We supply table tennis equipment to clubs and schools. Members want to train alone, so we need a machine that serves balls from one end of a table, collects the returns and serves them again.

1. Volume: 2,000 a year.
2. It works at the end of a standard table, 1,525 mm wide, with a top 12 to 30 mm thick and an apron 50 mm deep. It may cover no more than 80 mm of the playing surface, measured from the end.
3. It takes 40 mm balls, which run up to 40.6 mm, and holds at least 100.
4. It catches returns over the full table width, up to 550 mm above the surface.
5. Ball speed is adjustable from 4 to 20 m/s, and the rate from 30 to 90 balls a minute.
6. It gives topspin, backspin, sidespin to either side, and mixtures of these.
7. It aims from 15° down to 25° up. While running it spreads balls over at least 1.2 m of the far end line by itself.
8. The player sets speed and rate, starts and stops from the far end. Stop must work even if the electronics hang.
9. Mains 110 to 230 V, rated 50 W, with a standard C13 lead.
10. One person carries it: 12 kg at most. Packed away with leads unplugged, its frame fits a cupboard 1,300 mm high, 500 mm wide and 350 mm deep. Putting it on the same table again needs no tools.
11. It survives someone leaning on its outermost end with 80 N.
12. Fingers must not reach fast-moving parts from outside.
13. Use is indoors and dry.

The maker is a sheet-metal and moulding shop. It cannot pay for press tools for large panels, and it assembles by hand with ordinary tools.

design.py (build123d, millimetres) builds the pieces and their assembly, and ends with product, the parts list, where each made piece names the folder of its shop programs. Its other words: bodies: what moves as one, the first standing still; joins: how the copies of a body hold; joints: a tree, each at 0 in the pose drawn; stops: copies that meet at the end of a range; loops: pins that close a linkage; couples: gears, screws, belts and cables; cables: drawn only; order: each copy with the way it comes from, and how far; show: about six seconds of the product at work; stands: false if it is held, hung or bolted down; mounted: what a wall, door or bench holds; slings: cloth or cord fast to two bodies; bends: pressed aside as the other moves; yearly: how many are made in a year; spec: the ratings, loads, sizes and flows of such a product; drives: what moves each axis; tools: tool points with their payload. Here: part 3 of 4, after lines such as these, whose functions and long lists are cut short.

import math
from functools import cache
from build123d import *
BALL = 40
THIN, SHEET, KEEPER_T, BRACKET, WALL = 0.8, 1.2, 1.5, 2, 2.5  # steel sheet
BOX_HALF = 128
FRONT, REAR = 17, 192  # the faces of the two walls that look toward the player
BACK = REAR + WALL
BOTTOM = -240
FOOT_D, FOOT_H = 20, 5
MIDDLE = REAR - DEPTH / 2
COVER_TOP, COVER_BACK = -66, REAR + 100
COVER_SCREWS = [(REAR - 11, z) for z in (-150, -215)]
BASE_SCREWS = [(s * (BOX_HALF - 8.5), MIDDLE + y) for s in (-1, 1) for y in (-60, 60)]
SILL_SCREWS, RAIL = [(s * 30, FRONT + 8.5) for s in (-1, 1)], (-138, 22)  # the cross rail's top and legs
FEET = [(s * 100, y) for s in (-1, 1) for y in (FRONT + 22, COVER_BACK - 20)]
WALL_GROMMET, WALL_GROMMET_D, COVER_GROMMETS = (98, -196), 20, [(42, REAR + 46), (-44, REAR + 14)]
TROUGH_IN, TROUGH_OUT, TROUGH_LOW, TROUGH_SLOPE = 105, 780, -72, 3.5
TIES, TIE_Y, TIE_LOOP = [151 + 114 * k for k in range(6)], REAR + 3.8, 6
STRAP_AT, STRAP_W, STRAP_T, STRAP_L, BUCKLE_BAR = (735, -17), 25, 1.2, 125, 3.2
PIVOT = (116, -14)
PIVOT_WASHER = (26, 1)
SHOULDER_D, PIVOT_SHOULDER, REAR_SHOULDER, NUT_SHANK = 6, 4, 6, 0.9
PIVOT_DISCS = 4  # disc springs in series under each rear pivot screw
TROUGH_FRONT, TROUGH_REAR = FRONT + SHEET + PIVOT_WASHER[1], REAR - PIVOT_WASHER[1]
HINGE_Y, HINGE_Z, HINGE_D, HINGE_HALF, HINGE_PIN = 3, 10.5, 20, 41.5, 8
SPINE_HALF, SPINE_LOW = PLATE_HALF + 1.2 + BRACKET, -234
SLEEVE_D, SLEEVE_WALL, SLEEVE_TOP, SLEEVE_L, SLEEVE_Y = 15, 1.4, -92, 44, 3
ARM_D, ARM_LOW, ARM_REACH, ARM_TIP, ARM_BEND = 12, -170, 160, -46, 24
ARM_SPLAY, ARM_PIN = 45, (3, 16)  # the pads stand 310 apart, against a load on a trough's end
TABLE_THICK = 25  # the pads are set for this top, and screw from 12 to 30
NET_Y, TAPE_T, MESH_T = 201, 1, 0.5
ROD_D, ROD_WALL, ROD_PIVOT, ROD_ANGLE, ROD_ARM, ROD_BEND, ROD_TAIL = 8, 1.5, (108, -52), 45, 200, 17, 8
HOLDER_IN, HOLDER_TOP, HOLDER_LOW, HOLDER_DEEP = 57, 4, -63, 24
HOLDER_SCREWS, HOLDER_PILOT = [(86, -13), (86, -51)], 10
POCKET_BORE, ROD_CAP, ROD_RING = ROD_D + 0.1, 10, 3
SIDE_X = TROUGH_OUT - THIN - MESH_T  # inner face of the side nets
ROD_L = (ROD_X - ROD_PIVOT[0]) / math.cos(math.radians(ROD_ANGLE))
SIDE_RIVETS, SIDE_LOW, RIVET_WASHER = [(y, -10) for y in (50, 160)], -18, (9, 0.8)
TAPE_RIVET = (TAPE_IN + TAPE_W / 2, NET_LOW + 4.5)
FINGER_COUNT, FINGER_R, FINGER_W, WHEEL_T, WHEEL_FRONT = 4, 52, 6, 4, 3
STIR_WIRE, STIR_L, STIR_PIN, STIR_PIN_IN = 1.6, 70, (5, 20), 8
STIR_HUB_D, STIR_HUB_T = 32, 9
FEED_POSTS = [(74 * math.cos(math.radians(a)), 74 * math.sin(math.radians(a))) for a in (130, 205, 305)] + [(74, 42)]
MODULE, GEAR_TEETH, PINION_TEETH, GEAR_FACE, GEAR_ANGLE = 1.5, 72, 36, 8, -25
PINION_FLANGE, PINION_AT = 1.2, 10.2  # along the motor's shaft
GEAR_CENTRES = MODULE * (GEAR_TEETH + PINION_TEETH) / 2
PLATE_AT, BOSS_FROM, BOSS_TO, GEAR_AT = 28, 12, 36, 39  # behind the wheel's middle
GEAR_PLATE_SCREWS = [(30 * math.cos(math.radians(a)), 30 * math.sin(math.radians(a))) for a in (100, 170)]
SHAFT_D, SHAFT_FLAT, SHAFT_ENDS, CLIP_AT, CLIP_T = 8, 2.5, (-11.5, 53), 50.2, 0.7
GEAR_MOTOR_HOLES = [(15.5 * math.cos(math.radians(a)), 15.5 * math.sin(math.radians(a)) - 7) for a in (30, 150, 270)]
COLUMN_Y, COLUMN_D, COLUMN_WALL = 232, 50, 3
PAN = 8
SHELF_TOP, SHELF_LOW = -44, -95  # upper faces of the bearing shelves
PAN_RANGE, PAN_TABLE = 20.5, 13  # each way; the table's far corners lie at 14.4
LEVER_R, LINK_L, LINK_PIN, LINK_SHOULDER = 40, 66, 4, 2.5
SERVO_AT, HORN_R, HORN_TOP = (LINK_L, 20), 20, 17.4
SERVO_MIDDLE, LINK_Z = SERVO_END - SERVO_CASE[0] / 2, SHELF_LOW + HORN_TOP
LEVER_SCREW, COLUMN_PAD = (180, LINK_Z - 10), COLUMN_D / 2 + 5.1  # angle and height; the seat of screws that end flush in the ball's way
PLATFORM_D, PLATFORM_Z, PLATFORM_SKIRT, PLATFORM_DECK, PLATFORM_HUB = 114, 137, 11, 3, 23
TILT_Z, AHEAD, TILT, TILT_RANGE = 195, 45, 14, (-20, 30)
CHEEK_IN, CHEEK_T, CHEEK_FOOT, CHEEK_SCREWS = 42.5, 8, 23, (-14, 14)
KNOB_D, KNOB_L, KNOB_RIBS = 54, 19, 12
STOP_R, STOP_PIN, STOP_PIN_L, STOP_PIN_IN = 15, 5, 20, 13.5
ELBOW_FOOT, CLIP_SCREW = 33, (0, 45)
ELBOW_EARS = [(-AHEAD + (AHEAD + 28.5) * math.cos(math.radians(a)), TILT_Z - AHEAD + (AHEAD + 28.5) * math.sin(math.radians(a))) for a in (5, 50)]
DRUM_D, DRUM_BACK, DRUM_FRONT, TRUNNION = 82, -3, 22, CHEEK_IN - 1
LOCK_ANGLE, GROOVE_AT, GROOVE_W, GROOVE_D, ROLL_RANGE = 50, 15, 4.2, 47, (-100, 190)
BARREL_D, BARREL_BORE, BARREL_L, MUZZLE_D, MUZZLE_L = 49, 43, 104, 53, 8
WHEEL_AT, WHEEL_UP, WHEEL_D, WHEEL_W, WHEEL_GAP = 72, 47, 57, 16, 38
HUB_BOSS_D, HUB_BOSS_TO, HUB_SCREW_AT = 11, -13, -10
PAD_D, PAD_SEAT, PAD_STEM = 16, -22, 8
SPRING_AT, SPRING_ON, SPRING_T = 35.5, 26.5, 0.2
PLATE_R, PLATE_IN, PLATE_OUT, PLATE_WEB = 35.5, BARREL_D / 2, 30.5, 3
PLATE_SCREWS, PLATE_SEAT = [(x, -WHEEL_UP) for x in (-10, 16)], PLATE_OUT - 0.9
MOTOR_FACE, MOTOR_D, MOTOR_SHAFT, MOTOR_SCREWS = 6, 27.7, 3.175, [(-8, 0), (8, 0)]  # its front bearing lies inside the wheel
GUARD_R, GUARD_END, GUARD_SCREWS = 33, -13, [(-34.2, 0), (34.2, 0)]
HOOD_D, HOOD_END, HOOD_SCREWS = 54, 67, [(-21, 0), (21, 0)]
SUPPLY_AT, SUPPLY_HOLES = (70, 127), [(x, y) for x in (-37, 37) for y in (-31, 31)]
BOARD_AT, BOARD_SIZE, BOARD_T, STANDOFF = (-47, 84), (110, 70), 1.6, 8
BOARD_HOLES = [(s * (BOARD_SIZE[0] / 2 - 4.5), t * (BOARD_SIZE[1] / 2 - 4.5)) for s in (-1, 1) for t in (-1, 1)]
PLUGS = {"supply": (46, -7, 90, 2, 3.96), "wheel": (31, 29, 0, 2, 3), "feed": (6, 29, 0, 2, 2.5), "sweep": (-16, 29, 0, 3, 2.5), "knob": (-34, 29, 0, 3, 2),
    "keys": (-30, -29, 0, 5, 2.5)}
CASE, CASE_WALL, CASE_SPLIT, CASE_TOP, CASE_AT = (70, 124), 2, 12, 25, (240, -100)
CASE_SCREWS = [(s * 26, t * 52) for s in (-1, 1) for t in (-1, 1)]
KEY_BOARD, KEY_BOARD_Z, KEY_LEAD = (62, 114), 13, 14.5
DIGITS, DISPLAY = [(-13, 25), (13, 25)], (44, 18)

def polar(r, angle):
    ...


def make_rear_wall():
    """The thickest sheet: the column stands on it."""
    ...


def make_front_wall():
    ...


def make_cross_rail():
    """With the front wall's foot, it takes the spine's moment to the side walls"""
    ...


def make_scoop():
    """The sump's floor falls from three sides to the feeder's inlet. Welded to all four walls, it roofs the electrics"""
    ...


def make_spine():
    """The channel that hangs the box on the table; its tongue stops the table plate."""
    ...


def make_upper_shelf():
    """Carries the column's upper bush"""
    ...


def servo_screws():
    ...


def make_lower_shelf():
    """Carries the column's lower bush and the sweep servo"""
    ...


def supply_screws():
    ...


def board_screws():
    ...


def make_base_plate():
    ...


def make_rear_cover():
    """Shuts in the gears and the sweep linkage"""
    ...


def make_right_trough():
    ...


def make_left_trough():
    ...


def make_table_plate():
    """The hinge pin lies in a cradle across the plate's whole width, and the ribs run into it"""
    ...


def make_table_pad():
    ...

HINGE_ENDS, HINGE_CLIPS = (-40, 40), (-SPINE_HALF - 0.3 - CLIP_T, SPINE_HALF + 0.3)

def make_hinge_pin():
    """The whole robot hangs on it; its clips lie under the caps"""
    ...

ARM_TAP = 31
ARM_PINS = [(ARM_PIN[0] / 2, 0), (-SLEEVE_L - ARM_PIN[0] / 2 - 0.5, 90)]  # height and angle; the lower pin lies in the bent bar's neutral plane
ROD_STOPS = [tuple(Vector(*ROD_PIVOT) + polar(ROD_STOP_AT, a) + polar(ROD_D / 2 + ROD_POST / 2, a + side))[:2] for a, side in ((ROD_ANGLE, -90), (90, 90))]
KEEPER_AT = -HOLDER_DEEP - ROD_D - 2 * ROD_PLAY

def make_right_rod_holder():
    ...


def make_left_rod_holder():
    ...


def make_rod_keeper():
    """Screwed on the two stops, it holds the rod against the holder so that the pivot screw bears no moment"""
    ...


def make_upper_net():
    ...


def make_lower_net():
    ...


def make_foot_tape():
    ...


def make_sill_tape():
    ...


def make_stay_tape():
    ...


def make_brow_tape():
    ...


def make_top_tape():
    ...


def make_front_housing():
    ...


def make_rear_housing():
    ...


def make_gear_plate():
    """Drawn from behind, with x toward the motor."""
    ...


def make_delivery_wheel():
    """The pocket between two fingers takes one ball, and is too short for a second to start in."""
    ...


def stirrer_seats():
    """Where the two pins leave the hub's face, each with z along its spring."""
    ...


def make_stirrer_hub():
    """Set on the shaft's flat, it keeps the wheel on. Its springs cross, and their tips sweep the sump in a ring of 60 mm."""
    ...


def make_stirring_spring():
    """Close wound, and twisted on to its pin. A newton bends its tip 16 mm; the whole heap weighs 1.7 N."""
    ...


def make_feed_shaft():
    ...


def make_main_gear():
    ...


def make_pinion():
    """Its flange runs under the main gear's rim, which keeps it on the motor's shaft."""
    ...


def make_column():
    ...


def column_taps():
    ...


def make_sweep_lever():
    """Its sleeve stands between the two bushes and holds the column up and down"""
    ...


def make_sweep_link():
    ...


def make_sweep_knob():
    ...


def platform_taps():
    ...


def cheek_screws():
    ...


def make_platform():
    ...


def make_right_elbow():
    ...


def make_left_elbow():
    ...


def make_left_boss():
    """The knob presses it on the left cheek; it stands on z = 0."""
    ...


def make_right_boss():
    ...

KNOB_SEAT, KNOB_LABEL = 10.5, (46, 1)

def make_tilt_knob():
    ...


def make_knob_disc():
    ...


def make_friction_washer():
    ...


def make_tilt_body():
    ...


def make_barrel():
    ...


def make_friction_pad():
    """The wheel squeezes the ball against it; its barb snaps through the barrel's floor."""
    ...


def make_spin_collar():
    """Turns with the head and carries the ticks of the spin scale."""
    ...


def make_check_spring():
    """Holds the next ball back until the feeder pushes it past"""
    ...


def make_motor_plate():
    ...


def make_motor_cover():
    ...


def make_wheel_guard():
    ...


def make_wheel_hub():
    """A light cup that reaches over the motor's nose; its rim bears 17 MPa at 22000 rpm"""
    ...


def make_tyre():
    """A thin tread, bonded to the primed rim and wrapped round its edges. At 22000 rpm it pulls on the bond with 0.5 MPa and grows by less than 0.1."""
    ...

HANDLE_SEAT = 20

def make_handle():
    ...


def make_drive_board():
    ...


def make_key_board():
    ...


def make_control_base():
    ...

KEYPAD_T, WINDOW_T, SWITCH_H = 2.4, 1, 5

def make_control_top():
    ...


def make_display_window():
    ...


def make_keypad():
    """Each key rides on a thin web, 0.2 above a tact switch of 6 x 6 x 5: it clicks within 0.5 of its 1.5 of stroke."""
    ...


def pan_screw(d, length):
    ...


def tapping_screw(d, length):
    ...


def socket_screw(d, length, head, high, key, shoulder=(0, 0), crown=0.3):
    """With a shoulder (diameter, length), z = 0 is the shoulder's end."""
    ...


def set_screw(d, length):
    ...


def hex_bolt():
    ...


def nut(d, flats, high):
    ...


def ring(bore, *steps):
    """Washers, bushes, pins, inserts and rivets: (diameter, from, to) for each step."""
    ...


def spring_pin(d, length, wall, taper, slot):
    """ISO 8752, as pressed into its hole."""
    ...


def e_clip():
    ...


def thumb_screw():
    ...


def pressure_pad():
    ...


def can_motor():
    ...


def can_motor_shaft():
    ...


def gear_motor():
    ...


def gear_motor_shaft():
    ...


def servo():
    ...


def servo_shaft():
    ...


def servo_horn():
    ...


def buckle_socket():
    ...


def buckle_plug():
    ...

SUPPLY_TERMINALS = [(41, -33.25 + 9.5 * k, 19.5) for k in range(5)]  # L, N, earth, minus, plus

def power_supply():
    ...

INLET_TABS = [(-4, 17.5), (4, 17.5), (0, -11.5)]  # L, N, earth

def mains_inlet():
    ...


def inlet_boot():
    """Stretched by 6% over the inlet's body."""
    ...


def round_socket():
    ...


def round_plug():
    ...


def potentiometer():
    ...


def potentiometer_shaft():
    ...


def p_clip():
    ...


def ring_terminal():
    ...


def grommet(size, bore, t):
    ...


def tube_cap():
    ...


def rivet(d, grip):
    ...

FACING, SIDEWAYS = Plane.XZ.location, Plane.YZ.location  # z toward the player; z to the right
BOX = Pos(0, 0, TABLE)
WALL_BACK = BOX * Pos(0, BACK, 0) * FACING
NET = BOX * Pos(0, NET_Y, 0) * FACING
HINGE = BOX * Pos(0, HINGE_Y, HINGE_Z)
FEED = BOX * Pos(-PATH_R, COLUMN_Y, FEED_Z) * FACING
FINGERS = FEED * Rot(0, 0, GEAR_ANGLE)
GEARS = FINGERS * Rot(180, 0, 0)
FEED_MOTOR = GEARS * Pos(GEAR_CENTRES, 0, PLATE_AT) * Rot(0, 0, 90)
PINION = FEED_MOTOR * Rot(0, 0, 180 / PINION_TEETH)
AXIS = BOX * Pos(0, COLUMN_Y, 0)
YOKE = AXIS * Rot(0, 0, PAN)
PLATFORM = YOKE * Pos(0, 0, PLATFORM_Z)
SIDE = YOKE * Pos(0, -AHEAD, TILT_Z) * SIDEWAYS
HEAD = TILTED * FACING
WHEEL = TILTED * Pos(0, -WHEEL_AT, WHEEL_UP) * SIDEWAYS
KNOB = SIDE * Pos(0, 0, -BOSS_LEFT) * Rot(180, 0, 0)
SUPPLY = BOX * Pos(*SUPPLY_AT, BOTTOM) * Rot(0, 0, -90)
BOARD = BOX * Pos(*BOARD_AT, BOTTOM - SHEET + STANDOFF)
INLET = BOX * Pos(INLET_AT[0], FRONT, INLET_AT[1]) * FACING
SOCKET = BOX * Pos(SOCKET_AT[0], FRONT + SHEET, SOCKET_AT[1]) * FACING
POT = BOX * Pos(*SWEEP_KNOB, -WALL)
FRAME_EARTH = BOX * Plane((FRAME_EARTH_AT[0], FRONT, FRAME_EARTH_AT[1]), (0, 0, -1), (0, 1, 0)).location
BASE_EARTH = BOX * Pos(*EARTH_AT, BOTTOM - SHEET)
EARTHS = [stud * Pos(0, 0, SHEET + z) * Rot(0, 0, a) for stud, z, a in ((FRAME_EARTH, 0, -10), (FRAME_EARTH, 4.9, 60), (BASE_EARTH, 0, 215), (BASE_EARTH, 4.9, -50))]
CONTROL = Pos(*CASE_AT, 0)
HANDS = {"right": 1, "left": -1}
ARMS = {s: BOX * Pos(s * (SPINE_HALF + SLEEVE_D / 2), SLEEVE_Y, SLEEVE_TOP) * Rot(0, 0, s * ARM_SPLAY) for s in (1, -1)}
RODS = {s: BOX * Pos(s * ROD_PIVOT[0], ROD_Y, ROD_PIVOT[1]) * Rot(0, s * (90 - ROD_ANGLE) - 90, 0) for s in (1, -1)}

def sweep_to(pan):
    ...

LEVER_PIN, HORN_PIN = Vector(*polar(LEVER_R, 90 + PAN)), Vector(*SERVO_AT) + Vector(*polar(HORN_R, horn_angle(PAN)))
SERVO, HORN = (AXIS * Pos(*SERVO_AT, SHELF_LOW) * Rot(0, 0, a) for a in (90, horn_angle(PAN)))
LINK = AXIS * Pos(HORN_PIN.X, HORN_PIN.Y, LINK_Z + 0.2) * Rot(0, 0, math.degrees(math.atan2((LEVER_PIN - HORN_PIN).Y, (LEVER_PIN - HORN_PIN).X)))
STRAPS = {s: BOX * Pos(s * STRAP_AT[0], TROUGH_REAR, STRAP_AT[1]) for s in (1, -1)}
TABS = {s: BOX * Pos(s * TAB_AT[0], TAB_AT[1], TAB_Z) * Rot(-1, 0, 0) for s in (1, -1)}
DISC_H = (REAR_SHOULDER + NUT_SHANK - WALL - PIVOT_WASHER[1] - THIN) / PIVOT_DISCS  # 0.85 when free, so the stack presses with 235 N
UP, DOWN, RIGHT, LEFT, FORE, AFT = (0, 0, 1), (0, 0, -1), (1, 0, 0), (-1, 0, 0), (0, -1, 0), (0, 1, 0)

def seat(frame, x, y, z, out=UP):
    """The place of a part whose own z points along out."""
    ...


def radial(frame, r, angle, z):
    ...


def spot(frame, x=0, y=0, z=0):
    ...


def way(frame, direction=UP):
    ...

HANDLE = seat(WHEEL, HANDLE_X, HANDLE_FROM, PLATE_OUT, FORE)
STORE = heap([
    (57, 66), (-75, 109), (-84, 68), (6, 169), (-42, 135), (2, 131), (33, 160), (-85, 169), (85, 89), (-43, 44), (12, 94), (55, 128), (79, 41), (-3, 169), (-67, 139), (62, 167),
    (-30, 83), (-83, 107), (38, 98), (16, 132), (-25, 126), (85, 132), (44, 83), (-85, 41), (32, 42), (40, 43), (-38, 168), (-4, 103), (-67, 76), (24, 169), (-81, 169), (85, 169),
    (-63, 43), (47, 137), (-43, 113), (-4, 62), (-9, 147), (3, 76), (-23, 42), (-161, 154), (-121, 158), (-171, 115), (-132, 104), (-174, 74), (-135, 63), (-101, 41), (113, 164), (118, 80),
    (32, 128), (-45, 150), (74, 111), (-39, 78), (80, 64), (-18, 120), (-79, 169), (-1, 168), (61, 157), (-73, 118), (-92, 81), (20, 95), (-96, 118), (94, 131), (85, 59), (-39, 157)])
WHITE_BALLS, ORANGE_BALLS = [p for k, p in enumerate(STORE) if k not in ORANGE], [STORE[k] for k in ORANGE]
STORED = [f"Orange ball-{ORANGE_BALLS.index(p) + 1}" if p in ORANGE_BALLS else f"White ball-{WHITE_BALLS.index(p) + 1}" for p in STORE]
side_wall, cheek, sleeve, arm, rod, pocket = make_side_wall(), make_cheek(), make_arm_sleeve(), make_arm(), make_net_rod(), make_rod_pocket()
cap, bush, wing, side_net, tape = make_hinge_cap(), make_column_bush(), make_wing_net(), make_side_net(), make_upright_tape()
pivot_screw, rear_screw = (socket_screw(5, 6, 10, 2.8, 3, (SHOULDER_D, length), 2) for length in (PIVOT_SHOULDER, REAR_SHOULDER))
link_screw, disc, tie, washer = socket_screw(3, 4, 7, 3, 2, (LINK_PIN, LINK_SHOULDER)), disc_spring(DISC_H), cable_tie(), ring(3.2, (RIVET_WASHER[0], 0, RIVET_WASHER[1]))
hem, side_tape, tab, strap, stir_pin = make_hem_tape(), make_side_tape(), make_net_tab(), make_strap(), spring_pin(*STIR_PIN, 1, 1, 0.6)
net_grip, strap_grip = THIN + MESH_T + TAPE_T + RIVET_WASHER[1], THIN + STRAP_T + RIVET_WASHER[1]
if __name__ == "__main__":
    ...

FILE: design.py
    pivot_nut, keeper, arm_pin = ring(5, (6.4, -NUT_SHANK, 0), (8.7, 0, 2)), make_rod_keeper(), spring_pin(*ARM_PIN, 0.6, 0.6, 0.36)
    ball, pad, clip = Solid.make_sphere(BALL / 2), pressure_pad(), e_clip()
    rod_screw, lock_nut, rod_cap, terminal_ring = socket_screw(3, 6, 7, 3, 2, (4, 10)), nut(6, 10, 5.2), tube_cap(), ring_terminal()
    assembly = Compound(children=[
        BOX * make_rear_wall(),  # Rear wall-1
        BOX * make_front_wall(),  # Front wall-1
        BOX * make_cross_rail(),  # Cross rail-1
        *[BOX * Pos(0, MIDDLE, 0) * Rot(0, 0, a) * side_wall for a in (0, 180)],  # Side wall
        BOX * make_scoop(),  # Scoop-1
        BOX * make_spine(),  # Spine-1
        *[ARMS[s] * sleeve for s in (1, -1)],  # Arm sleeve
        AXIS * make_upper_shelf(),  # Upper shelf-1
        AXIS * make_lower_shelf(),  # Lower shelf-1
        BOX * Pos(0, 0, BOTTOM) * make_base_plate(),  # Base plate-1
        *[seat(BOX, x, y, BOTTOM - SHEET, DOWN) * tapping_screw(3.5, 9.5) for x, y in BASE_SCREWS + SILL_SCREWS],  # Base screw
        *[BOX * Pos(x, y, BOTTOM - SHEET) * ring(0, (FOOT_D, -FOOT_H, 0)) for x, y in FEET],  # Foot
        BOX * make_rear_cover(),  # Rear cover-1
        *[seat(BOX, s * (BOX_HALF + THIN), y, z, (s, 0, 0)) * tapping_screw(3.5, 9.5) for s in (1, -1) for y, z in COVER_SCREWS],  # Cover screw
        BOX * make_right_trough(),  # Right trough-1
        BOX * make_left_trough(),  # Left trough-1
        *[seat(BOX, s * PIVOT[0], y, PIVOT[1], out) * pivot_nut for y, out in ((BACK, AFT), (FRONT, FORE)) for s in (1, -1)],  # Pivot nut
        *[seat(BOX, s * PIVOT[0], REAR, PIVOT[1], FORE) * ring(6.4, (PIVOT_WASHER[0], 0, PIVOT_WASHER[1])) for s in (1, -1)],  # Pivot washer
        *[seat(BOX, s * PIVOT[0], FRONT + SHEET, PIVOT[1], AFT) * ring(6.4, (12, 0, PIVOT_WASHER[1])) for s in (1, -1)],  # Front washer
        *[seat(BOX, s * PIVOT[0], FRONT + NUT_SHANK, PIVOT[1], AFT) * pivot_screw for s in (1, -1)],  # Pivot screw
        *[seat(BOX, s * PIVOT[0], BACK - NUT_SHANK, PIVOT[1], FORE) * rear_screw for s in (1, -1)],  # Rear pivot screw
        *[seat(BOX, s * PIVOT[0], TROUGH_REAR - THIN - DISC_H * (k + 1 - k % 2), PIVOT[1], (AFT, FORE)[k % 2]) * disc for s in (1, -1) for k in range(PIVOT_DISCS)],  # Pivot spring
        *[STRAPS[s] * strap for s in (1, -1)],  # Strap
        STRAPS[1] * Pos(0, STRAP_T + BUCKLE_BAR / 2, -STRAP_L) * buckle_plug(),  # Buckle plug-1
        STRAPS[-1] * Pos(0, STRAP_T + BUCKLE_BAR / 2, -STRAP_L) * buckle_socket(),  # Buckle socket-1
        *[seat(STRAPS[s], 0, STRAP_T, 0, AFT) * washer for s in (1, -1)],  # Strap washer
        *[seat(STRAPS[s], 0, -THIN, 0, FORE) * rivet(3, strap_grip) for s in (1, -1)],  # Strap rivet
        HINGE * make_table_plate(),  # Table plate-1
        HINGE * Pos(0, 0, -HINGE_Z) * make_table_pad(),  # Table pad-1
        HINGE * SIDEWAYS * make_hinge_pin(),  # Hinge pin-1
        *[HINGE * SIDEWAYS * Pos(0, 0, z) * clip for z in HINGE_CLIPS],  # Hinge clip
        *[seat(HINGE, s * (SPINE_HALF - BRACKET - 1.5), 0, 0, (s, 0, 0)) * ring(8.4, (16, 0, 1.5)) for s in (1, -1)],  # Hinge washer
        *[seat(HINGE, s * (SPINE_HALF + 0.2), 0, 0, (s, 0, 0)) * cap for s in (1, -1)],  # Hinge cap
        *[ARMS[s] * arm for s in (1, -1)],  # Table arm
        *[ARMS[s] * Rot(0, 0, s * angle) * Pos(0, ARM_D / 2 - ARM_PIN[1], z) * FACING * arm_pin for z, angle in ARM_PINS for s in (1, -1)],  # Arm pin
        *[ARMS[s] * Pos(0, -ARM_REACH, -TABLE_THICK - SLEEVE_TOP) * pad for s in (1, -1)],  # Pressure pad
        *[ARMS[s] * Pos(0, -ARM_REACH, ARM_TIP - SLEEVE_TOP) * lock_nut for s in (1, -1)],  # Pad nut
        WALL_BACK * make_right_rod_holder(),  # Right rod holder-1
        WALL_BACK * make_left_rod_holder(),  # Left rod holder-1
        *[seat(BOX, s * x, REAR, z, FORE) * tapping_screw(2.9, 9.5) for s in (1, -1) for x, z in HOLDER_SCREWS],  # Holder screw
        *[seat(WALL_BACK, s * ROD_PIVOT[0], ROD_PIVOT[1], -HOLDER_DEEP, DOWN) * ring(3, (4, -6, 0)) for s in (1, -1)],  # Rod insert
        *[seat(WALL_BACK, s * ROD_PIVOT[0], ROD_PIVOT[1], -HOLDER_DEEP, DOWN) * rod_screw for s in (1, -1)],  # Rod screw
        *[RODS[s] * rod for s in (1, -1)],  # Net rod
        *[WALL_BACK * Pos(0, 0, z) * Rot(0, a, 0) * keeper for z, a in ((KEEPER_AT - KEEPER_T, 0), (KEEPER_AT, 180))],  # Rod keeper
        *[seat(WALL_BACK, s * x, y, KEEPER_AT - KEEPER_T, DOWN) * tapping_screw(2.9, 9.5) for s in (1, -1) for x, y in ROD_STOPS],  # Keeper screw
        *[seat(RODS[s], ROD_L, -ROD_BEND - ROD_RING, 0, FORE) * pocket for s in (1, -1)],  # Rod pocket
        *[seat(RODS[s], ROD_L, -ROD_BEND, 0, FORE) * ring(ROD_D - 0.3, (14, 0, ROD_RING)) for s in (1, -1)],  # Rod ring
        *[seat(RODS[s], ROD_L, -ROD_ARM, 0, FORE) * rod_cap for s in (1, -1)],  # Rod cap
        NET * wing,  # Wing net-1
        NET * Pos(0, 0, -MESH_T) * Rot(0, 180, 0) * wing,  # Wing net-2
        *[BOX * Pos(x, 0, 0) * SIDEWAYS * side_net for x in (SIDE_X + MESH_T, -SIDE_X)],  # Side net
        NET * make_upper_net(),  # Upper net-1
        NET * make_lower_net(),  # Lower net-1
        *[NET * Pos(s * TAPE_RIVET[0], 0, 0) * tape for s in (1, -1)],  # Upright tape
        NET * make_foot_tape(),  # Foot tape-1
        NET * make_sill_tape(),  # Sill tape-1
        NET * make_brow_tape(),  # Brow tape-1
        NET * make_stay_tape(),  # Stay tape-1
        NET * Pos(0, 0, -MESH_T - TAPE_T) * make_top_tape(),  # Top tape-1
        *[NET * Pos(s * TAPE_RIVET[0], TAPE_RIVET[1], TAPE_T) * rivet(3, 3.5) for s in (1, -1)],  # Tape rivet
        *[NET * place * hem for place in (Pos(), Pos(0, 0, TAPE_T) * Rot(0, 180, 0))],  # Hem tape
        *[BOX * Pos(s * x, 0, 0) * tie for s in (1, -1) for x in TIES],  # Hem tie
        *[TABS[s] * tab for s in (1, -1)],  # Net tab
        *[TABS[s] * Pos(0, 0, TAPE_T) * tapping_screw(2.9, 9.5) for s in (1, -1)],  # Tab screw
        *[BOX * Pos(x, 0, 0) * SIDEWAYS * side_tape for x in (SIDE_X - TAPE_T, -SIDE_X)],  # Side tape
        *[seat(BOX, s * (SIDE_X - TAPE_T), y, z, (-s, 0, 0)) * washer for s in (1, -1) for y, z in SIDE_RIVETS],  # Net washer
        *[seat(BOX, s * TROUGH_OUT, y, z, (s, 0, 0)) * rivet(3, net_grip) for s in (1, -1) for y, z in SIDE_RIVETS],  # Net rivet
        FEED * make_front_housing(),  # Front feed housing-1
        FEED * make_rear_housing(),  # Rear feed housing-1
        *[seat(FEED, x, y, COLUMN_Y - REAR) * ring(4, (5.4, -NUT_SHANK, 0), (7.9, 0, 2)) for x, y in FEED_POSTS],  # Housing nut
        *[seat(FEED, x, y, -3, DOWN) * pan_screw(4, 45) for x, y in FEED_POSTS],  # Housing screw
        *[seat(GEARS, 0, 0, z, out) * ring(8.04, (12, -6, 0), (16, 0, 2)) for z, out in ((BOSS_FROM, DOWN), (BOSS_TO, UP))],  # Feed bush
        GEARS * make_feed_shaft(),  # Feed shaft-1
        FINGERS * make_delivery_wheel(),  # Delivery wheel-1
        GEARS * Pos(0, 0, CLIP_AT) * Rot(0, 0, 180) * clip,  # Shaft clip-1
        FINGERS * make_stirrer_hub(),  # Stirrer hub-1
        radial(FINGERS, SHAFT_FLAT + 12, 270, WHEEL_FRONT + STIR_HUB_T / 2 - 0.5) * set_screw(4, 12),  # Stirrer screw-1
        *[FINGERS * place * Pos(0, 0, STIR_PIN[1] - STIR_PIN_IN) * stir_pin for place in stirrer_seats()],  # Stirrer pin
        *[FINGERS * place * Pos(0, 0, 2) * make_stirring_spring() for place in stirrer_seats()],  # Stirring spring
        GEARS * Pos(0, 0, PLATE_AT) * make_gear_plate(),  # Gear plate-1
        *[seat(FEED, x, y, -PLATE_AT - BRACKET, DOWN) * tapping_screw(3.5, 9.5) for x, y in GEAR_PLATE_SCREWS],  # Gear plate screw
        GEARS * Pos(0, 0, GEAR_AT) * make_main_gear(),  # Main gear-1
        PINION * Pos(0, 0, PINION_AT) * make_pinion(),  # Pinion-1
        FEED_MOTOR * gear_motor(),  # Feed motor-1
        PINION * gear_motor_shaft(),  # Feed motor shaft-1
        *[FEED_MOTOR * Pos(x, y, BRACKET) * pan_screw(3, 5) for x, y in GEAR_MOTOR_HOLES],  # Gear motor screw
        SERVO * servo(),  # Sweep motor-1
        *[SERVO * Pos(x, y, 2.5) * tapping_screw(3.5, 9.5) for x, y in servo_screws()],  # Servo screw
        HORN * servo_shaft(),  # Sweep motor shaft-1
        HORN * servo_horn(),  # Servo horn-1
        HORN * Pos(0, 0, HORN_TOP) * pan_screw(3, 6),  # Horn screw-1
        LINK * make_sweep_link(),  # Sweep link-1
        *[AXIS * Pos(p.X, p.Y, LINK_Z) * link_screw for p in (HORN_PIN, LEVER_PIN)],  # Link screw
        YOKE * make_sweep_lever(),  # Sweep lever-1
        YOKE * Pos(0, LEVER_R, LINK_Z) * ring(3, (4, -6, 0)),  # Lever insert-1
        *[seat(AXIS, 0, 0, z, out) * bush for z, out in ((SHELF_LOW, UP), (SHELF_TOP - BRACKET, DOWN))],  # Column bush
        YOKE * make_column(),  # Column-1
        *[radial(YOKE, COLUMN_PAD, *tap) * pan_screw(3, 8) for tap in column_taps()],  # Column screw
        POT * potentiometer(),  # Sweep potentiometer-1
        POT * potentiometer_shaft(),  # Potentiometer shaft-1
        POT * Pos(0, 0, WALL) * nut(7, 10, 2),  # Potentiometer nut-1
        POT * Pos(0, 0, WALL + 2.5) * make_sweep_knob(),  # Sweep knob-1
        PLATFORM * make_platform(),  # Platform-1
        *[SIDE * Pos(0, 0, z) * cheek for z in (CHEEK_IN, -CHEEK_IN - CHEEK_T)],  # Cheek
        *[seat(PLATFORM, x, y, -PLATFORM_DECK, DOWN) * pan_screw(4, 12) for x, y in cheek_screws()[::-1]],  # Cheek screw
        YOKE * SIDEWAYS * make_right_elbow(),  # Right elbow-1
        YOKE * SIDEWAYS * make_left_elbow(),  # Left elbow-1
        *[YOKE * SIDEWAYS * Pos(x, y, 3) * tapping_screw(2.9, 9.5) for x, y in ELBOW_EARS],  # Elbow screw
        *[PLATFORM * Pos(x, y, z) * pan_screw(4, 12) for (x, y), z in zip(platform_taps(), (3, 3, 2.4))],  # Platform screw
        PLATFORM * Pos(*CLIP_SCREW, 0) * Rot(0, 0, 90) * p_clip(),  # Cable clip-1
        HEAD * make_tilt_body(),  # Tilt body-1
        HEAD * Pos(TRUNNION - STOP_PIN_IN + STOP_PIN_L, 0, STOP_R) * Rot(0, 90, 0) * spring_pin(STOP_PIN, STOP_PIN_L, 1, 1, 0.6),  # Tilt stop pin-1
        *[seat(SIDE, 0, 0, z, DOWN) * ring(8.06, (10, -6.5, 0), (15, 0, 1)) for z in (CHEEK_IN, -CHEEK_IN - CHEEK_T)],  # Trunnion bush
        seat(SIDE, 0, 0, -TRUNNION, DOWN) * make_friction_washer(),  # Friction washer-1
        SIDE * Pos(0, 0, TRUNNION) * socket_screw(6, 11, 13, 5.5, 4, (8, 10)),  # Trunnion screw-1
        SIDE * Pos(0, 0, CHEEK_IN + CHEEK_T) * ring(8.4, (16, 0, 0.8)),  # Trunnion washer-1
        seat(SIDE, 0, 0, -CHEEK_IN - CHEEK_T, DOWN) * make_left_boss(),  # Left boss-1
        SIDE * Pos(0, 0, CHEEK_IN + CHEEK_T) * make_right_boss(),  # Right boss-1
        KNOB * make_tilt_knob(),  # Tilt knob-1
        KNOB * Pos(0, 0, KNOB_SEAT) * hex_bolt(),  # Knob bolt-1
        KNOB * Pos(0, 0, KNOB_L - KNOB_LABEL[1]) * make_knob_disc(),  # Knob disc-1
        radial(HEAD, GROOVE_D / 2 + 20, LOCK_ANGLE, GROOVE_AT) * thumb_screw(),  # Spin lock screw-1
        radial(HEAD, GROOVE_D / 2 + 16.1, 270, GROOVE_AT) * set_screw(4, 16),  # Barrel retainer-1
        HEAD * make_barrel(),  # Barrel-1
        HEAD * make_spin_collar(),  # Spin collar-1
        HEAD * make_check_spring(),  # Check spring-1
        seat(HEAD, 0, SPRING_ON + SPRING_T, SPRING_AT, AFT) * pan_screw(3, 5),  # Check spring screw-1
        seat(HEAD, 0, PAD_SEAT, WHEEL_AT, AFT) * make_friction_pad(),  # Friction pad-1
        WHEEL * make_motor_plate(),  # Motor plate-1
        *[WHEEL * Pos(x, y, PLATE_SEAT) * pan_screw(3, 8) for x, y in PLATE_SCREWS],  # Motor plate screw
        seat(WHEEL, 0, 0, MOTOR_FACE) * Rot(0, 180, 0) * can_motor(),  # Launch motor-1
        seat(WHEEL, 0, 0, MOTOR_FACE) * Rot(0, 180, 0) * can_motor_shaft(),  # Launch motor shaft-1
        *[seat(WHEEL, x, y, MOTOR_FACE - 2.5, DOWN) * pan_screw(2.5, 5) for x, y in MOTOR_SCREWS],  # Launch motor screw

        WHEEL * make_wheel_hub(),  # Wheel hub-1
        WHEEL * make_tyre(),  # Launch wheel tyre-1
        radial(WHEEL, 1.2 + 4, 90, HUB_SCREW_AT) * set_screw(3, 4),  # Wheel screw-1
        WHEEL * make_motor_cover(),  # Motor cover-1
        *[WHEEL * Pos(x, y, PLATE_OUT + 2) * pan_screw(3, 6) for x, y in HOOD_SCREWS],  # Motor cover screw
        WHEEL * make_wheel_guard(),  # Wheel guard-1
        *[WHEEL * Pos(x, y, PLATE_OUT) * tapping_screw(2.2, 13) for x, y in GUARD_SCREWS],  # Guard screw
        HANDLE * make_handle(),  # Handle-1
        HANDLE * Pos(0, 0, HANDLE_SEAT) * socket_screw(4, 30, 7, 4, 3),  # Handle screw-1
        SUPPLY * power_supply(),  # Power supply-1
        *[seat(BOX, x, y, BOTTOM - SHEET, DOWN) * pan_screw(3, 3) for x, y in supply_screws()],  # Supply screw
        INLET * mains_inlet(),  # Mains inlet-1
        INLET * inlet_boot(),  # Inlet boot-1
        *[stud * ring(0, (4, 0, 16)) for stud in (FRAME_EARTH, BASE_EARTH)],  # Earth stud
        *[frame * terminal_ring for frame in EARTHS],  # Earth terminal
        *[frame * Pos(0, 0, 0.8) * ring(4.1, (7.6, 0, 0.9)) for frame in EARTHS],  # Earth washer
        *[frame * Pos(0, 0, 1.7) * nut(4, 7, 3.2) for frame in EARTHS],  # Earth nut
        BOARD * make_drive_board(),  # Drive board-1
        *[BOX * Pos(x, y, BOTTOM - SHEET) * ring(3, (4.2, 0, STANDOFF)) for x, y in board_screws()],  # Standoff
        *[BOARD * Pos(x, y, BOARD_T) * pan_screw(3, 6) for x, y in BOARD_HOLES],  # Board screw
        seat(BOX, WALL_GROMMET[0], BACK, WALL_GROMMET[1], AFT) * grommet(WALL_GROMMET_D, WALL_GROMMET_D - 4, WALL),  # Wall grommet-1
        *[BOX * Pos(x, y, COVER_TOP) * grommet(8, 5, THIN) for x, y in COVER_GROMMETS],  # Cover grommet
        SOCKET * round_socket(),  # Control socket-1
        SOCKET * Pos(0, 0, SHEET) * nut(16, 18, 2),  # Socket nut-1
        SOCKET * round_plug(),  # Control plug-1
        CONTROL * make_control_base(),  # Control base-1
        CONTROL * make_control_top(),  # Control top-1
        CONTROL * Pos(0, 0, KEY_BOARD_Z) * make_key_board(),  # Key board-1
        CONTROL * Pos(0, 0, KEY_BOARD_Z + BOARD_T) * make_keypad(),  # Keypad-1
        CONTROL * Pos(0, DIGITS[0][1], CASE_TOP - WINDOW_T) * make_display_window(),  # Display window-1
        *[seat(CONTROL, x, y, KEY_BOARD_Z - 4, DOWN) * tapping_screw(2.9, 13) for x, y in CASE_SCREWS],  # Control screw
        HEAD * Pos(0, (BALL - BARREL_BORE) / 2, WHEEL_AT - 15) * ball,  # Waiting ball-1
        *[BOX * Pos(*p) * ball for p in WHITE_BALLS],  # White ball
        *[BOX * Pos(*p) * ball for p in ORANGE_BALLS],  # Orange ball
    ])


def made(name, material, finish, **more):
    return {name: {"folder": name.lower().replace(" ", "_"), "material": material, "finish": finish, **more}}


def bought(what, *names, **more):
    return {name: {"bought": what, **more} for name in names}


def thread(d, pitch, start, end, male=False):
    return {"male": male, "d": d, "pitch": pitch, "from": list(start), "to": list(end)}


def copies(name, *numbers):
    return [f"{name}-{n}" for n in numbers or (1,)]


def one(*names):
    return [f"{name}-1" for name in names]


def hem_ties(n):
    return copies("Hem tie", *range((n - 1) * len(TIES) + 1, n * len(TIES) + 1))


def put(names, frame=BOX, direction=None, travel=30, **more):
    return {"put": one(names) if isinstance(names, str) else names, **({"from": way(frame, direction), "travel": travel} if direction else {}), **more}


def hinge(name, on, moves, frame, at=(0, 0, 0), axis=UP, **more):
    return {"name": name, "type": "hinge", "on": on, "moves": moves, "at": spot(frame, *at), "axis": way(frame, axis), **more}


def cable(d, colour, *points):
    """points: (body, frame, place, direction)"""
    return {"d": d, "finish": f"{colour} rubber", "through": [[body, spot(frame, *p), way(frame, direction)] for body, frame, p, direction in points]}


def to_plug(name, pin=None):
    """Down into a plug of the drive board, or into one of its pins."""
    x, y, turn, pins, pitch = PLUGS[name]
    dx, dy = polar(0 if pin is None else pitch * (pin - (pins - 1) / 2), turn)
    return "frame", BOARD, (x + dx, y + dy, BOARD_T + 7), DOWN


def through_wall(dx, dz):
    """From behind the rear wall, through its grommet and over the supply."""
    x, z = WALL_GROMMET[0] + dx, WALL_GROMMET[1] + dz
    return [("frame", BOX, (x, BACK + 3, z), FORE), ("frame", BOX, (x, REAR - 4, z), FORE), ("frame", BOX, (44, 112 + 1.5 * dx, z - 1), (-1, -0.3, 0))]


def terminal(k, direction=LEFT):
    """Under the cover, into a terminal of the supply; RIGHT leads out of it."""
    x, y, z = SUPPLY_TERMINALS[k]
    return "frame", SUPPLY, (x + 3.3, y, z - 1.2), direction


def from_inlet(k):
    return [("frame", INLET, (*INLET_TABS[k], z), DOWN) for z in (-31, -43)]


def earth(k, direction=LEFT):
    return "frame", EARTHS[k], (16, 0, 2), direction


BLACK, WHITE, NET_BLUE = "#141414 paint", "#f2f0ee paint", "#1a1fc4 fabric"
BLACK_PLASTIC = "#181818 plastic"
GEAR_MOTOR_THREADS = [thread(3, 0.5, (x, y, 0), (x, y, -4)) for x, y in GEAR_MOTOR_HOLES]
FEED_MOTOR_NAME, SWEEP_MOTOR_NAME = "gear motor 37 mm, 12 V, 60 rpm, 0.5 N m", "hobby servo, standard size, 12 V, metal gears, 2 N m stalled, 25T spline"
LAUNCH_MOTOR_NAME = "small brushed DC motor 385, ball bearings, 12 V, 22000 rpm, 25 W, 0.012 N m, flatted 3.175 shaft, with suppression capacitors"
POT_NAME = "panel potentiometer 10k linear, 16 mm case, 6 mm flatted shaft"

product = {
    "name": "Table tennis robot with ball return",
    "yearly": 2000,
    "pieces": {
        **{k: v for name in ("Rear wall", "Front wall", "Cross rail", "Side wall", "Scoop", "Spine", "Upper shelf", "Lower shelf", "Rear cover") for k, v in made(name, "steel DC01", BLACK).items()},
        **made("Base plate", "galvanised steel DX51D", "zinc steel"),
        **made("Gear plate", "galvanised steel DX51D", "zinc steel"),
        **made("Rod keeper", "galvanised steel DX51D", "zinc steel"),
        **made("Sweep link", "galvanised steel DX51D", "zinc steel"),
        **made("Arm sleeve", "mild steel S235", BLACK),
        **made("Table arm", "structural steel S355", BLACK, threads=[thread(6, 1, (0, -ARM_REACH, ARM_TIP - SLEEVE_TOP), (0, -ARM_REACH, ARM_TIP - SLEEVE_TOP - ARM_TAP))]),
        **made("Net rod", "structural steel S355", BLACK),
        **made("Right trough", "steel DC01", WHITE),
        **made("Left trough", "steel DC01", WHITE),
        **{k: v for name in ("Table plate", "Right rod holder", "Left rod holder", "Sweep lever", "Left boss", "Spin collar") for k, v in made(name, "PA6-GF30", BLACK_PLASTIC).items()},
        **{k: v for name in ("Hinge cap", "Front feed housing", "Rear feed housing", "Right elbow", "Left elbow", "Right boss", "Knob disc", "Motor cover",
            "Control base", "Control top") for k, v in made(name, "ABS", BLACK_PLASTIC).items()},
        **{k: v for name in ("Rod pocket", "Upright tape", "Foot tape", "Sill tape", "Brow tape", "Stay tape", "Top tape", "Hem tape", "Side tape") for k, v in made(name, "fabric", NET_BLUE).items()},
        **{k: v for name in ("Platform", "Tilt body", "Motor plate") for k, v in made(name, "aluminium A380", BLACK).items()},
        **{k: v for name in ("Table pad", "Friction washer", "Friction pad") for k, v in made(name, "rubber NBR", "black rubber").items()},
        **made("Net tab", "fabric", "black fabric"),
        **made("Delivery wheel", "acetal (POM)", BLACK_PLASTIC),
        **made("Main gear", "acetal (POM)", "white plastic"),
        **made("Pinion", "PA6-GF30", "#e6dcc0 plastic"),
        **made("Column bush", "acetal (POM)", BLACK_PLASTIC),
        **made("Handle", "acetal (POM)", BLACK_PLASTIC),
        **made("Hinge pin", "free-cutting steel 11SMnPb30", "zinc steel"),
        **made("Feed shaft", "free-cutting steel 11SMnPb30", "zinc steel"),
        **made("Stirring spring", "stainless steel 304", "stainless steel", flexible=True),
        **made("Check spring", "stainless spring steel 301", "stainless steel", flexible=True),
        **made("Stirrer hub", "aluminium 6061-T6", "aluminium"),
        **made("Wheel hub", "aluminium 6061-T6", "aluminium"),
        **made("Column", "aluminium 6063-T6", "aluminium"),
        **made("Barrel", "aluminium 6061-T6", "aluminium"),
        **made("Cheek", "aluminium 5052-H32", BLACK),
        **made("Tilt knob", "ABS", "#c3cbd8 paint"),
        **made("Launch wheel tyre", "TPU", "#d99a0a plastic"),
        **made("Wheel guard", "PC", "clear"),
        **made("Sweep knob", "PC", "clear"),
        **made("Display window", "PC", "clear"),
        **made("Keypad", "silicone", "#8a8f96 plastic"),
        **made("Drive board", "FR4", "green"),
        **made("Key board", "FR4", "green"),
        **{name: {"bought": "knitted polyester netting by the metre, cut to size, edges turned over and overlocked", "material": "fabric", "finish": NET_BLUE, "grams": grams} for name,
            grams in (("Wing net", 32), ("Side net", 9), ("Upper net", 5), ("Lower net", 2))},
        **bought("polypropylene webbing 25 x 1.2 by the metre, hot-cut, with a sewn loop", "Strap", material="fabric", finish="black fabric", grams=3),
        **bought("side-release buckle 25 mm, plug", "Buckle plug", material="acetal (POM)", finish="black plastic", grams=4),
        **bought("side-release buckle 25 mm, socket", "Buckle socket", material="acetal (POM)", finish="black plastic", grams=4),
        **bought("cable tie 2.5 x 100, 80 N", "Hem tie", material="PA6", finish="black plastic", grams=0.1),
        **bought("washer DIN 9021 M3, 3.2 x 9 x 0.8", "Net washer", "Strap washer", material="steel", finish="zinc steel", grams=0.35),
        **bought("disc spring DIN 2093 B, 12.5 x 6.2 x 0.5, 293 N", "Pivot spring", material="spring steel", finish="zinc steel", grams=0.36),
        **bought("TAPPING 3.5x9.5", "Base screw", "Cover screw", "Gear plate screw", "Servo screw"),
        **bought("TAPPING 2.9x9.5", "Holder screw", "Keeper screw", "Elbow screw", "Tab screw"),
        **bought("TAPPING 2.9x13", "Control screw"),
        **bought("TAPPING 2.2x13", "Guard screw", finish="blackened steel"),
        **bought("ISO7045 M2.5x5, thread lock", "Launch motor screw"),
        **bought("ISO7045 M3x3", "Supply screw"),
        **bought("ISO7045 M3x5, thread lock", "Gear motor screw", "Check spring screw"),
        **bought("ISO7045 M3x6", "Board screw", "Motor cover screw"),
        **bought("ISO7045 M3x6, thread lock", "Horn screw"),
        **bought("ISO7045 M3x8, thread lock", "Motor plate screw", finish="blackened steel"),
        **bought("ISO7045 M3x8, thread lock", "Column screw"),
        **bought("ISO7045 M4x12, thread lock", "Cheek screw", finish="blackened steel"),
        **bought("ISO7045 M4x12", "Platform screw", finish="blackened steel"),
        **bought("ISO7045 M4x45", "Housing screw"),
        **bought("ISO4762 M4x30, thread lock", "Handle screw"),
        **bought("ISO4026 M4x16, thread lock", "Barrel retainer"),
        **bought("ISO4026 M4x12, thread lock", "Stirrer screw"),
        **bought("ISO4026 M3x4, thread lock", "Wheel screw"),
        **bought("ISO4017 M8x40", "Knob bolt"),
        **bought("ISO4032 M6", "Pad nut"),
        **bought("ISO4032 M4", "Earth nut"),
        **bought("spring lock washer M4, DIN 127 B, 4.1 x 7.6 x 0.9", "Earth washer", material="spring steel", finish="zinc steel", grams=0.2),
        **bought("CLINCH M5", "Pivot nut"),
        **bought("CLINCH M4", "Housing nut"),
        **bought("STANDOFF M3x8", "Standoff"),
        **bought("STUD M4x16", "Earth stud"),
        **bought("INSERT M3x6", "Rod insert", "Lever insert"),
        **bought("slotted spring pin ISO 8752 3 x 16, heavy duty, 6.32 kN", "Arm pin", material="spring steel", finish="oiled spring steel", grams=0.53),
        **bought("slotted spring pin ISO 8752 5 x 20, heavy duty, 17.54 kN", "Tilt stop pin", "Stirrer pin", material="spring steel", finish="oiled spring steel", grams=1.84),
        **bought("felt washer 8.4 x 16 x 1.5", "Hinge washer", material="felt", finish="black felt", grams=0.1),
        **bought("DIN6799 6", "Shaft clip", "Hinge clip"),
        **bought("RIVET 3x3.5", "Tape rivet", finish="blackened steel"),
        **bought("RIVET 3x3.1", "Net rivet"),
        **bought("RIVET 3x2.8", "Strap rivet"),
        **bought("FOOT 20x5", "Foot"),
        **{k: v for name, length in (("Pivot screw", PIVOT_SHOULDER), ("Rear pivot screw", REAR_SHOULDER)) for k, v in bought(
            f"button head shoulder screw 6 x {length}, M5, thread lock", name, material="steel", finish="blackened steel", grams=3, threads=[thread(5, 0.8, (0, 0, 0), (0, 0, -6), True)]).items()},
        **bought("shoulder screw 4 x 2.5, M3, thread lock", "Link screw", material="steel", finish="blackened steel", grams=1.3, threads=[thread(3, 0.5, (0, 0, 0), (0, 0, -4), True)]),
        **bought("shoulder screw 4 x 10, M3", "Rod screw", material="steel", finish="blackened steel", grams=2, threads=[thread(3, 0.5, (0, 0, 0), (0, 0, -6), True)]),
        **bought("shoulder screw 8 x 10, M6, ISO 7379, thread lock", "Trunnion screw", material="steel", finish="blackened steel", grams=11, threads=[thread(6, 1, (0, 0, 0), (0, 0, -11), True)]),
        **bought("knurled thumb screw M4 x 20, with collar", "Spin lock screw", material="steel", finish="blackened steel", grams=9,
            threads=[thread(4, 0.7, (0, 0, 0), (0, 0, -20), True)]),
        **bought("levelling foot M6 x 35, rubber pad 22", "Pressure pad", material="steel", finish="black plastic", grams=14, threads=[thread(6, 1, (0, 0, -9), (0, 0, -44), True)]),
        **bought("nylon washer 6.4 x 26 x 1", "Pivot washer", material="PA6", finish="#9a9a9a plastic", grams=0.6),
        **bought("nylon washer 6.4 x 12 x 1", "Front washer", material="PA6", finish="#9a9a9a plastic", grams=0.2),
        **bought("nylon washer 8.4 x 16 x 0.8", "Trunnion washer", material="PA6", finish="white plastic", grams=0.2),
        **bought("flanged sintered bush 8 x 12 x 8, flange 16 x 2", "Feed bush", material="sintered bronze", finish="bronze", grams=4),
        **bought("flanged plain bush 8 x 10 x 7.5, flange 15, plastic", "Trunnion bush", material="acetal (POM)", finish="grey plastic", grams=0.4),
        **bought(FEED_MOTOR_NAME, "Feed motor", material="steel", finish="zinc steel", grams=158, threads=GEAR_MOTOR_THREADS),
        **bought(FEED_MOTOR_NAME, "Feed motor shaft", material="steel", finish="steel", grams=7),
        **bought(SWEEP_MOTOR_NAME, "Sweep motor", material="PA6", finish="black plastic", grams=58),
        **bought(SWEEP_MOTOR_NAME, "Sweep motor shaft", material="steel", finish="steel", grams=2, threads=[thread(3, 0.5, (0, 0, HORN_TOP - 2), (0, 0, HORN_TOP - 8))]),
        **bought("servo arm 25T, aluminium, M3 hole at 20", "Servo horn", material="aluminium", finish="aluminium", grams=3,
            threads=[thread(3, 0.5, (HORN_R, 0, HORN_TOP), (HORN_R, 0, HORN_TOP - 4))]),
        **bought(LAUNCH_MOTOR_NAME, "Launch motor", material="steel", finish="zinc steel", grams=72, threads=[thread(2.5, 0.45, (x, y, 0), (x, y, -3)) for x, y in MOTOR_SCREWS]),
        **bought(LAUNCH_MOTOR_NAME, "Launch motor shaft", material="steel", finish="steel", grams=3),
        **bought(POT_NAME, "Sweep potentiometer", material="steel", finish="zinc steel", grams=6, threads=[thread(7, 0.75, (0, 0, 0), (0, 0, 7), True)]),
        **bought(POT_NAME, "Potentiometer shaft", material="aluminium", finish="aluminium", grams=2),
        **bought("panel nut M7 x 0.75", "Potentiometer nut", material="steel", finish="zinc steel", grams=0.7, threads=[thread(7, 0.75, (0, 0, 0), (0, 0, 2))]),
        **bought("enclosed power supply 12 V 50 W, 4.2 A, 99 x 82 x 30, with terminal cover", "Power supply", material="aluminium", finish="aluminium", grams=230,
            threads=[thread(3, 0.5, (x, y, 0), (x, y, 2)) for x, y in SUPPLY_HOLES]),
        **bought("IEC appliance inlet with switch and fuse, C14, 10 A, snap-in", "Mains inlet", material="PA6", finish="black plastic", grams=28),
        **bought("insulating boot for a snap-in IEC inlet module", "Inlet boot", material="rubber", finish="black rubber", grams=9),
        **bought("ring terminal M4, 1.5 mm2", "Earth terminal", material="copper", finish="tin", grams=1),
        **bought("GX aviation connector, 16 mm panel socket, 5 pins, 125 V, 5 A", "Control socket", material="zinc", finish="chrome", grams=9,
            threads=[thread(16, 1, (0, 0, 0), (0, 0, 11.5), True)]),
        **bought("panel nut M16 x 1", "Socket nut", material="steel", finish="chrome", grams=1.5, threads=[thread(16, 1, (0, 0, 0), (0, 0, 2))]),
        **bought("GX aviation connector, 16 mm cable plug, 5 pins", "Control plug", material="zinc", finish="chrome", grams=14, threads=[thread(16, 1, (0, 0, 5), (0, 0, 11.5))]),
        **bought("rubber ring 7.7 x 14 x 3", "Rod ring", material="rubber", finish="black rubber", grams=0.4),
        **bought("push-on rubber cap for 8 mm tube", "Rod cap", material="rubber", finish="black rubber", grams=0.4),
        **bought("rubber grommet 20 x 16", "Wall grommet", material="rubber", finish="black rubber", grams=1),
        **bought("split rubber grommet 8 x 5", "Cover grommet", material="rubber", finish="black rubber", grams=0.4),
        **bought("screw-down nylon cable clamp for 4 mm cable", "Cable clip", material="PA6", finish="black plastic", grams=0.6),
        **bought("table tennis ball 40 mm", "Waiting ball", "White ball", material="ABS", finish="#f1f1ec plastic", grams=2.7, prop=True),
        **bought("table tennis ball 40 mm, orange", "Orange ball", material="ABS", finish="#ffa400 plastic", grams=2.7, prop=True),
    },
    "bodies": {
        "frame": one("Rear wall"),
        "feed wheel": one("Feed shaft", "Delivery wheel", "Main gear", "Shaft clip", "Stirrer hub", "Stirrer screw") + copies("Stirrer pin", 1, 2) + copies("Stirring spring", 1, 2),
        "feed pinion": one("Pinion", "Feed motor shaft"),
        "horn": one("Sweep motor shaft", "Servo horn", "Horn screw", "Link screw"),
        "link": one("Sweep link"),
        "column": one("Column", "Sweep lever", "Lever insert", "Platform", "Right elbow", "Left elbow", "Cable clip", "Left boss", "Right boss",
            "Trunnion washer") + copies("Link screw", 2)
                  + copies("Column screw", 1, 2, 3) + copies("Cheek", 1, 2) + copies("Cheek screw", 1, 2, 3, 4) + copies("Elbow screw", 1, 2) + copies("Platform screw", 1, 2,
                      3) + copies("Trunnion bush", 1, 2),
        "tilt body": one("Tilt body", "Tilt stop pin", "Friction washer", "Trunnion screw", "Barrel retainer"),
        "tilt knob": one("Tilt knob", "Knob bolt", "Knob disc"),
        "spin lock": one("Spin lock screw"),
        "head": one("Barrel", "Spin collar", "Check spring", "Check spring screw", "Friction pad", "Motor plate", "Launch motor", "Motor cover", "Wheel guard", "Handle", "Handle screw")
                + [c for name in ("Motor plate screw", "Launch motor screw", "Motor cover screw", "Guard screw") for c in copies(name, 1, 2)],
        "launch wheel": one("Launch motor shaft", "Wheel hub", "Launch wheel tyre", "Wheel screw"),
        "shot": one("Waiting ball"),
        "sweep knob": one("Sweep knob", "Potentiometer shaft"),
        "table plate": one("Table plate", "Table pad"),
        **{f"{hand} trough": one(f"{hand.title()} trough", "Buckle plug" if s > 0 else "Buckle socket") + hem_ties(n) + [f"{name}-{n}" for name in ("Side tape", "Strap", "Strap washer", "Strap rivet")]
            + copies("Net rivet", 2 * n - 1, 2 * n) + copies("Net washer", 2 * n - 1, 2 * n) + [name for name, (x, _, _) in zip(STORED, STORE) if s * x > TROUGH_IN]
            for n, (hand, s) in enumerate(HANDS.items(), 1)},
        **{f"{hand} rod": [f"{name}-{n}" for name in ("Net rod", "Rod pocket", "Rod ring", "Rod cap")] for n, hand in enumerate(HANDS, 1)},
        **{f"{hand} arm": [f"{name}-{n}" for name in ("Table arm", "Pressure pad", "Pad nut")] + copies("Arm pin", n, n + 2) for n, hand in enumerate(HANDS, 1)},
    },
    "joins": [
        # Spot welds; the sleeves, the scoop's edges and the side walls' upper corners are MIG welded
        *[["Scoop-1", c, "weld"] for c in one("Rear wall", "Front wall")],
        *[[a, b, "weld"] for a in copies("Side wall", 1, 2) for b in one("Rear wall", "Front wall", "Scoop")],
        *[[c, "Front wall-1", "weld"] for c in one("Spine", "Cross rail")], *[[c, "Rear wall-1", "weld"] for c in one("Upper shelf", "Lower shelf")], *[[c, "Spine-1", "weld"] for c in copies("Arm sleeve", 1, 2)],
        *[[c, "Rear wall-1", "press"] for c in copies("Pivot nut", 1, 2) + copies("Housing nut", 1, 2, 3, 4)],
        *[[c, "Front wall-1", "press"] for c in copies("Pivot nut", 3, 4) + one("Earth stud")],
        *[[c, "Base plate-1", "press"] for c in copies("Standoff", 1, 2, 3, 4) + copies("Earth stud", 2)],
        *[[c, "Base plate-1", "glue"] for c in copies("Foot", 1, 2, 3, 4)],
        *[[c, "Hinge pin-1", "press"] for c in copies("Hinge cap", 1, 2)],
        *[[c, f"Table arm-{n}", "press"] for n in (1, 2) for c in copies("Arm pin", n, n + 2)],
        *[[f"{name}-{n}", f"Net rod-{n}", "press"] for n in (1, 2) for name in ("Rod ring", "Rod cap")],
        *[[f"Rod pocket-{n}", c, "sew"] for n in (1, 2) for c in (f"Wing net-{n}", f"Side net-{n}", "Top tape-1")],
        # The inserts are melted in, and their knurls are not drawn
        ["Rod insert-1", "Right rod holder-1", "press"], ["Rod insert-2", "Left rod holder-1", "press"], ["Lever insert-1", "Sweep lever-1", "press"],
        *[[t, c, "sew"] for t in copies("Upright tape", 1, 2) for c in one("Upper net", "Lower net")],
        *[[f"Upright tape-{n}", f"Wing net-{n}", "sew"] for n in (1, 2)], *[[f"Side net-{n}", f"Wing net-{n}", "sew"] for n in (1, 2)],
        *[[f"{tape}-{n}", f"{net}-{n}", "sew"] for n in (1, 2) for tape, net in (("Hem tape", "Wing net"), ("Side tape", "Side net"))],
        *[[c, other, "tie"] for n, hand in enumerate(HANDS, 1) for c in hem_ties(n) for other in (f"{hand.title()} trough-1", f"Hem tape-{n}", f"Wing net-{n}")],
        *[[c, "Foot tape-1", "sew"] for c in copies("Net tab", 1, 2)], ["Strap-1", "Buckle plug-1", "sew"], ["Strap-2", "Buckle socket-1", "sew"],
        *[[c, "Lower net-1", "sew"] for c in one("Foot tape", "Sill tape")], *[[c, "Upper net-1", "sew"] for c in one("Brow tape", "Stay tape", "Top tape")],
        # Every bush is also shut in by its flange, so none relies on its fit
        *[[c, "Rear feed housing-1", "press"] for c in copies("Feed bush", 1, 2)],
        *[[f"Stirrer pin-{n}", c, "press"] for n in (1, 2) for c in ("Stirrer hub-1", f"Stirring spring-{n}")],  # a spring is twisted on, so that its coils open and grip
        ["Column bush-1", "Lower shelf-1", "press"], ["Column bush-2", "Upper shelf-1", "press"],
        *[[f"Trunnion bush-{n}", f"Cheek-{n}", "press"] for n in (1, 2)],
        ["Pinion-1", "Feed motor shaft-1", "press"], ["Sweep knob-1", "Potentiometer shaft-1", "press"], ["Right boss-1", "Cheek-1", "press"],
        ["Tilt stop pin-1", "Tilt body-1", "press"], ["Knob bolt-1", "Tilt knob-1", "press"], ["Knob disc-1", "Tilt knob-1", "glue"],
        ["Table pad-1", "Table plate-1", "glue"], ["Display window-1", "Control top-1", "glue"], ["Friction pad-1", "Barrel-1", "snap"],
        ["Launch wheel tyre-1", "Wheel hub-1", "overmould"], ["Mains inlet-1", "Front wall-1", "snap"], ["Inlet boot-1", "Mains inlet-1", "press"],
        ["Wall grommet-1", "Rear wall-1", "snap"], *[[c, "Rear cover-1", "snap"] for c in copies("Cover grommet", 1, 2)],
    ],
    "joints": [
        hinge("feed", "frame", "feed wheel", FEED),
        hinge("feed motor", "frame", "feed pinion", FEED, (*polar(GEAR_CENTRES, GEAR_ANGLE), -GEAR_AT)),
        hinge("sweep", "frame", "horn", HORN, (0, 0, HORN_TOP), range=[sweep_to(-PAN_RANGE), sweep_to(PAN_RANGE)]),
        hinge("sweep link", "horn", "link", LINK),
        hinge("pan", "frame", "column", AXIS, (0, 0, SHELF_TOP), range=[-PAN_RANGE - PAN, PAN_RANGE - PAN]),
        hinge("tilt", "column", "tilt body", SIDE, axis=DOWN, range=[a - TILT for a in TILT_RANGE], after={"tilt lock": -180}, holds_by=["Friction washer-1", "Cheek-2"]),
        # Half a turn frees each lock; both can be screwed right out
        {**hinge("tilt lock", "tilt body", "tilt knob", KNOB, axis=DOWN, range=[-180, 0]), "type": "screw", "pitch": 1.25},
        hinge("roll", "tilt body", "head", HEAD, range=list(ROLL_RANGE), after={"spin lock": -180}, holds_by=["Spin lock screw-1", "Barrel-1"]),
        {**hinge("spin lock", "tilt body", "spin lock", radial(HEAD, DRUM_D / 2, LOCK_ANGLE, GROOVE_AT), axis=DOWN, range=[-180, 0]), "type": "screw", "pitch": 0.7},
        hinge("wheel", "head", "launch wheel", WHEEL, axis=DOWN),
        {**hinge("shot", "head", "shot", HEAD, (0, 0, WHEEL_AT), range=[0, 500], loose=True), "type": "slide"},
        hinge("sweep width", "frame", "sweep knob", POT, range=[-150, 150]),
        hinge("table plate", "frame", "table plate", HINGE, axis=RIGHT, range=[0, 90], holds_by=one("Hinge washer", "Table plate")),
        # Troughs and rods lie open by their weight. The side nets tie them, so they fold together
        # Upright, a trough's weight opens it with 0.35 N m and its sprung pivot holds 0.7; the strap is buckled for carrying
        *[hinge(f"{hand} trough", "frame", f"{hand} trough", BOX, (s * PIVOT[0], MIDDLE, PIVOT[1]), (0, -s, 0), range=[0, 90],
            holds_by=[f"Pivot spring-{(n - 1) * PIVOT_DISCS + 1}", f"{hand.title()} trough-1"]) for n, (hand, s) in enumerate(HANDS.items(), 1)],
        *[hinge(f"{hand} rod", "frame", f"{hand} rod", RODS[s], axis=(0, -s, 0), range=[0, 90 - ROD_ANGLE], after={f"{hand} trough": 70}) for hand, s in HANDS.items()],
        *[hinge(f"{hand} arm", "frame", f"{hand} arm", ARMS[s], axis=(0, 0, s), range=[-5.5 - ARM_SPLAY, 91.5 - ARM_SPLAY]) for hand, s in HANDS.items()],
    ],
    "stops": [
        *[{"joint": "tilt", "at": a - TILT, "between": one("Tilt stop pin", "Cheek")} for a in TILT_RANGE],
        *[{"joint": "roll", "at": a, "between": one("Spin collar", "Tilt body")} for a in ROLL_RANGE],
        {"joint": "table plate", "at": 0, "between": one("Table plate", "Spine")},
        *[{"joint": f"{hand} trough", "at": 0, "between": [f"{hand.title()} trough-1", "Rear wall-1"]} for hand in HANDS],
        *[{"joint": f"{hand} rod", "at": a, "between": [f"Net rod-{n}", f"{hand.title()} rod holder-1"]} for n, hand in enumerate(HANDS, 1) for a in (0, 90 - ROD_ANGLE)],
    ],
    "loops": [{"between": ["link", "column"], "at": spot(YOKE, 0, LEVER_R, LINK_Z + 1), "axis": UP}],
    "couples": [{"follows": "feed motor", "drive": "feed", "ratio": -GEAR_TEETH / PINION_TEETH, "between": one("Pinion", "Main gear")}],
    "bends": [one("Friction pad", "Waiting ball")],
    "slings": [
        *[[f"Wing net-{n}", body, f"{hand} rod"] for n, hand in enumerate(HANDS, 1) for body in ("frame", f"{hand} trough")],
        *[[f"Hem tape-{n}", "frame", f"{hand} trough"] for n, hand in enumerate(HANDS, 1)],
        *[[f"Side net-{n}", f"{hand} trough", f"{hand} rod"] for n, hand in enumerate(HANDS, 1)],
        ["Top tape-1", "left rod", "right rod"],
    ],
    # Four fingers at 7.5 to 22.5 rpm feed 30 to 90 balls a minute. At 0.6 A, about 0.8 N m, the board backs the wheel off 30 degrees and tries again, and stops after three tries.
    # The knob's right half widens the sweep from nothing to the table's far corners; its left half aims a fixed shot.
    "drives": [
        {"joint": "feed", "by": one("Feed motor", "Feed motor shaft"), "rated": 0.9, "peak": 3.2, "speed": 180},
        {"joint": "sweep", "by": one("Sweep motor", "Sweep motor shaft"), "rated": 0.6, "peak": 2, "speed": 300},
        {"joint": "wheel", "by": one("Launch motor", "Launch motor shaft"), "rated": 0.012, "peak": 0.018, "speed": 22000 * 6},
    ],
    "tools": [{"on": "Barrel-1", "at": spot(HEAD, 0, -BARREL_BORE / 2, BARREL_L - 3), "payload_kg": 0.0027}],
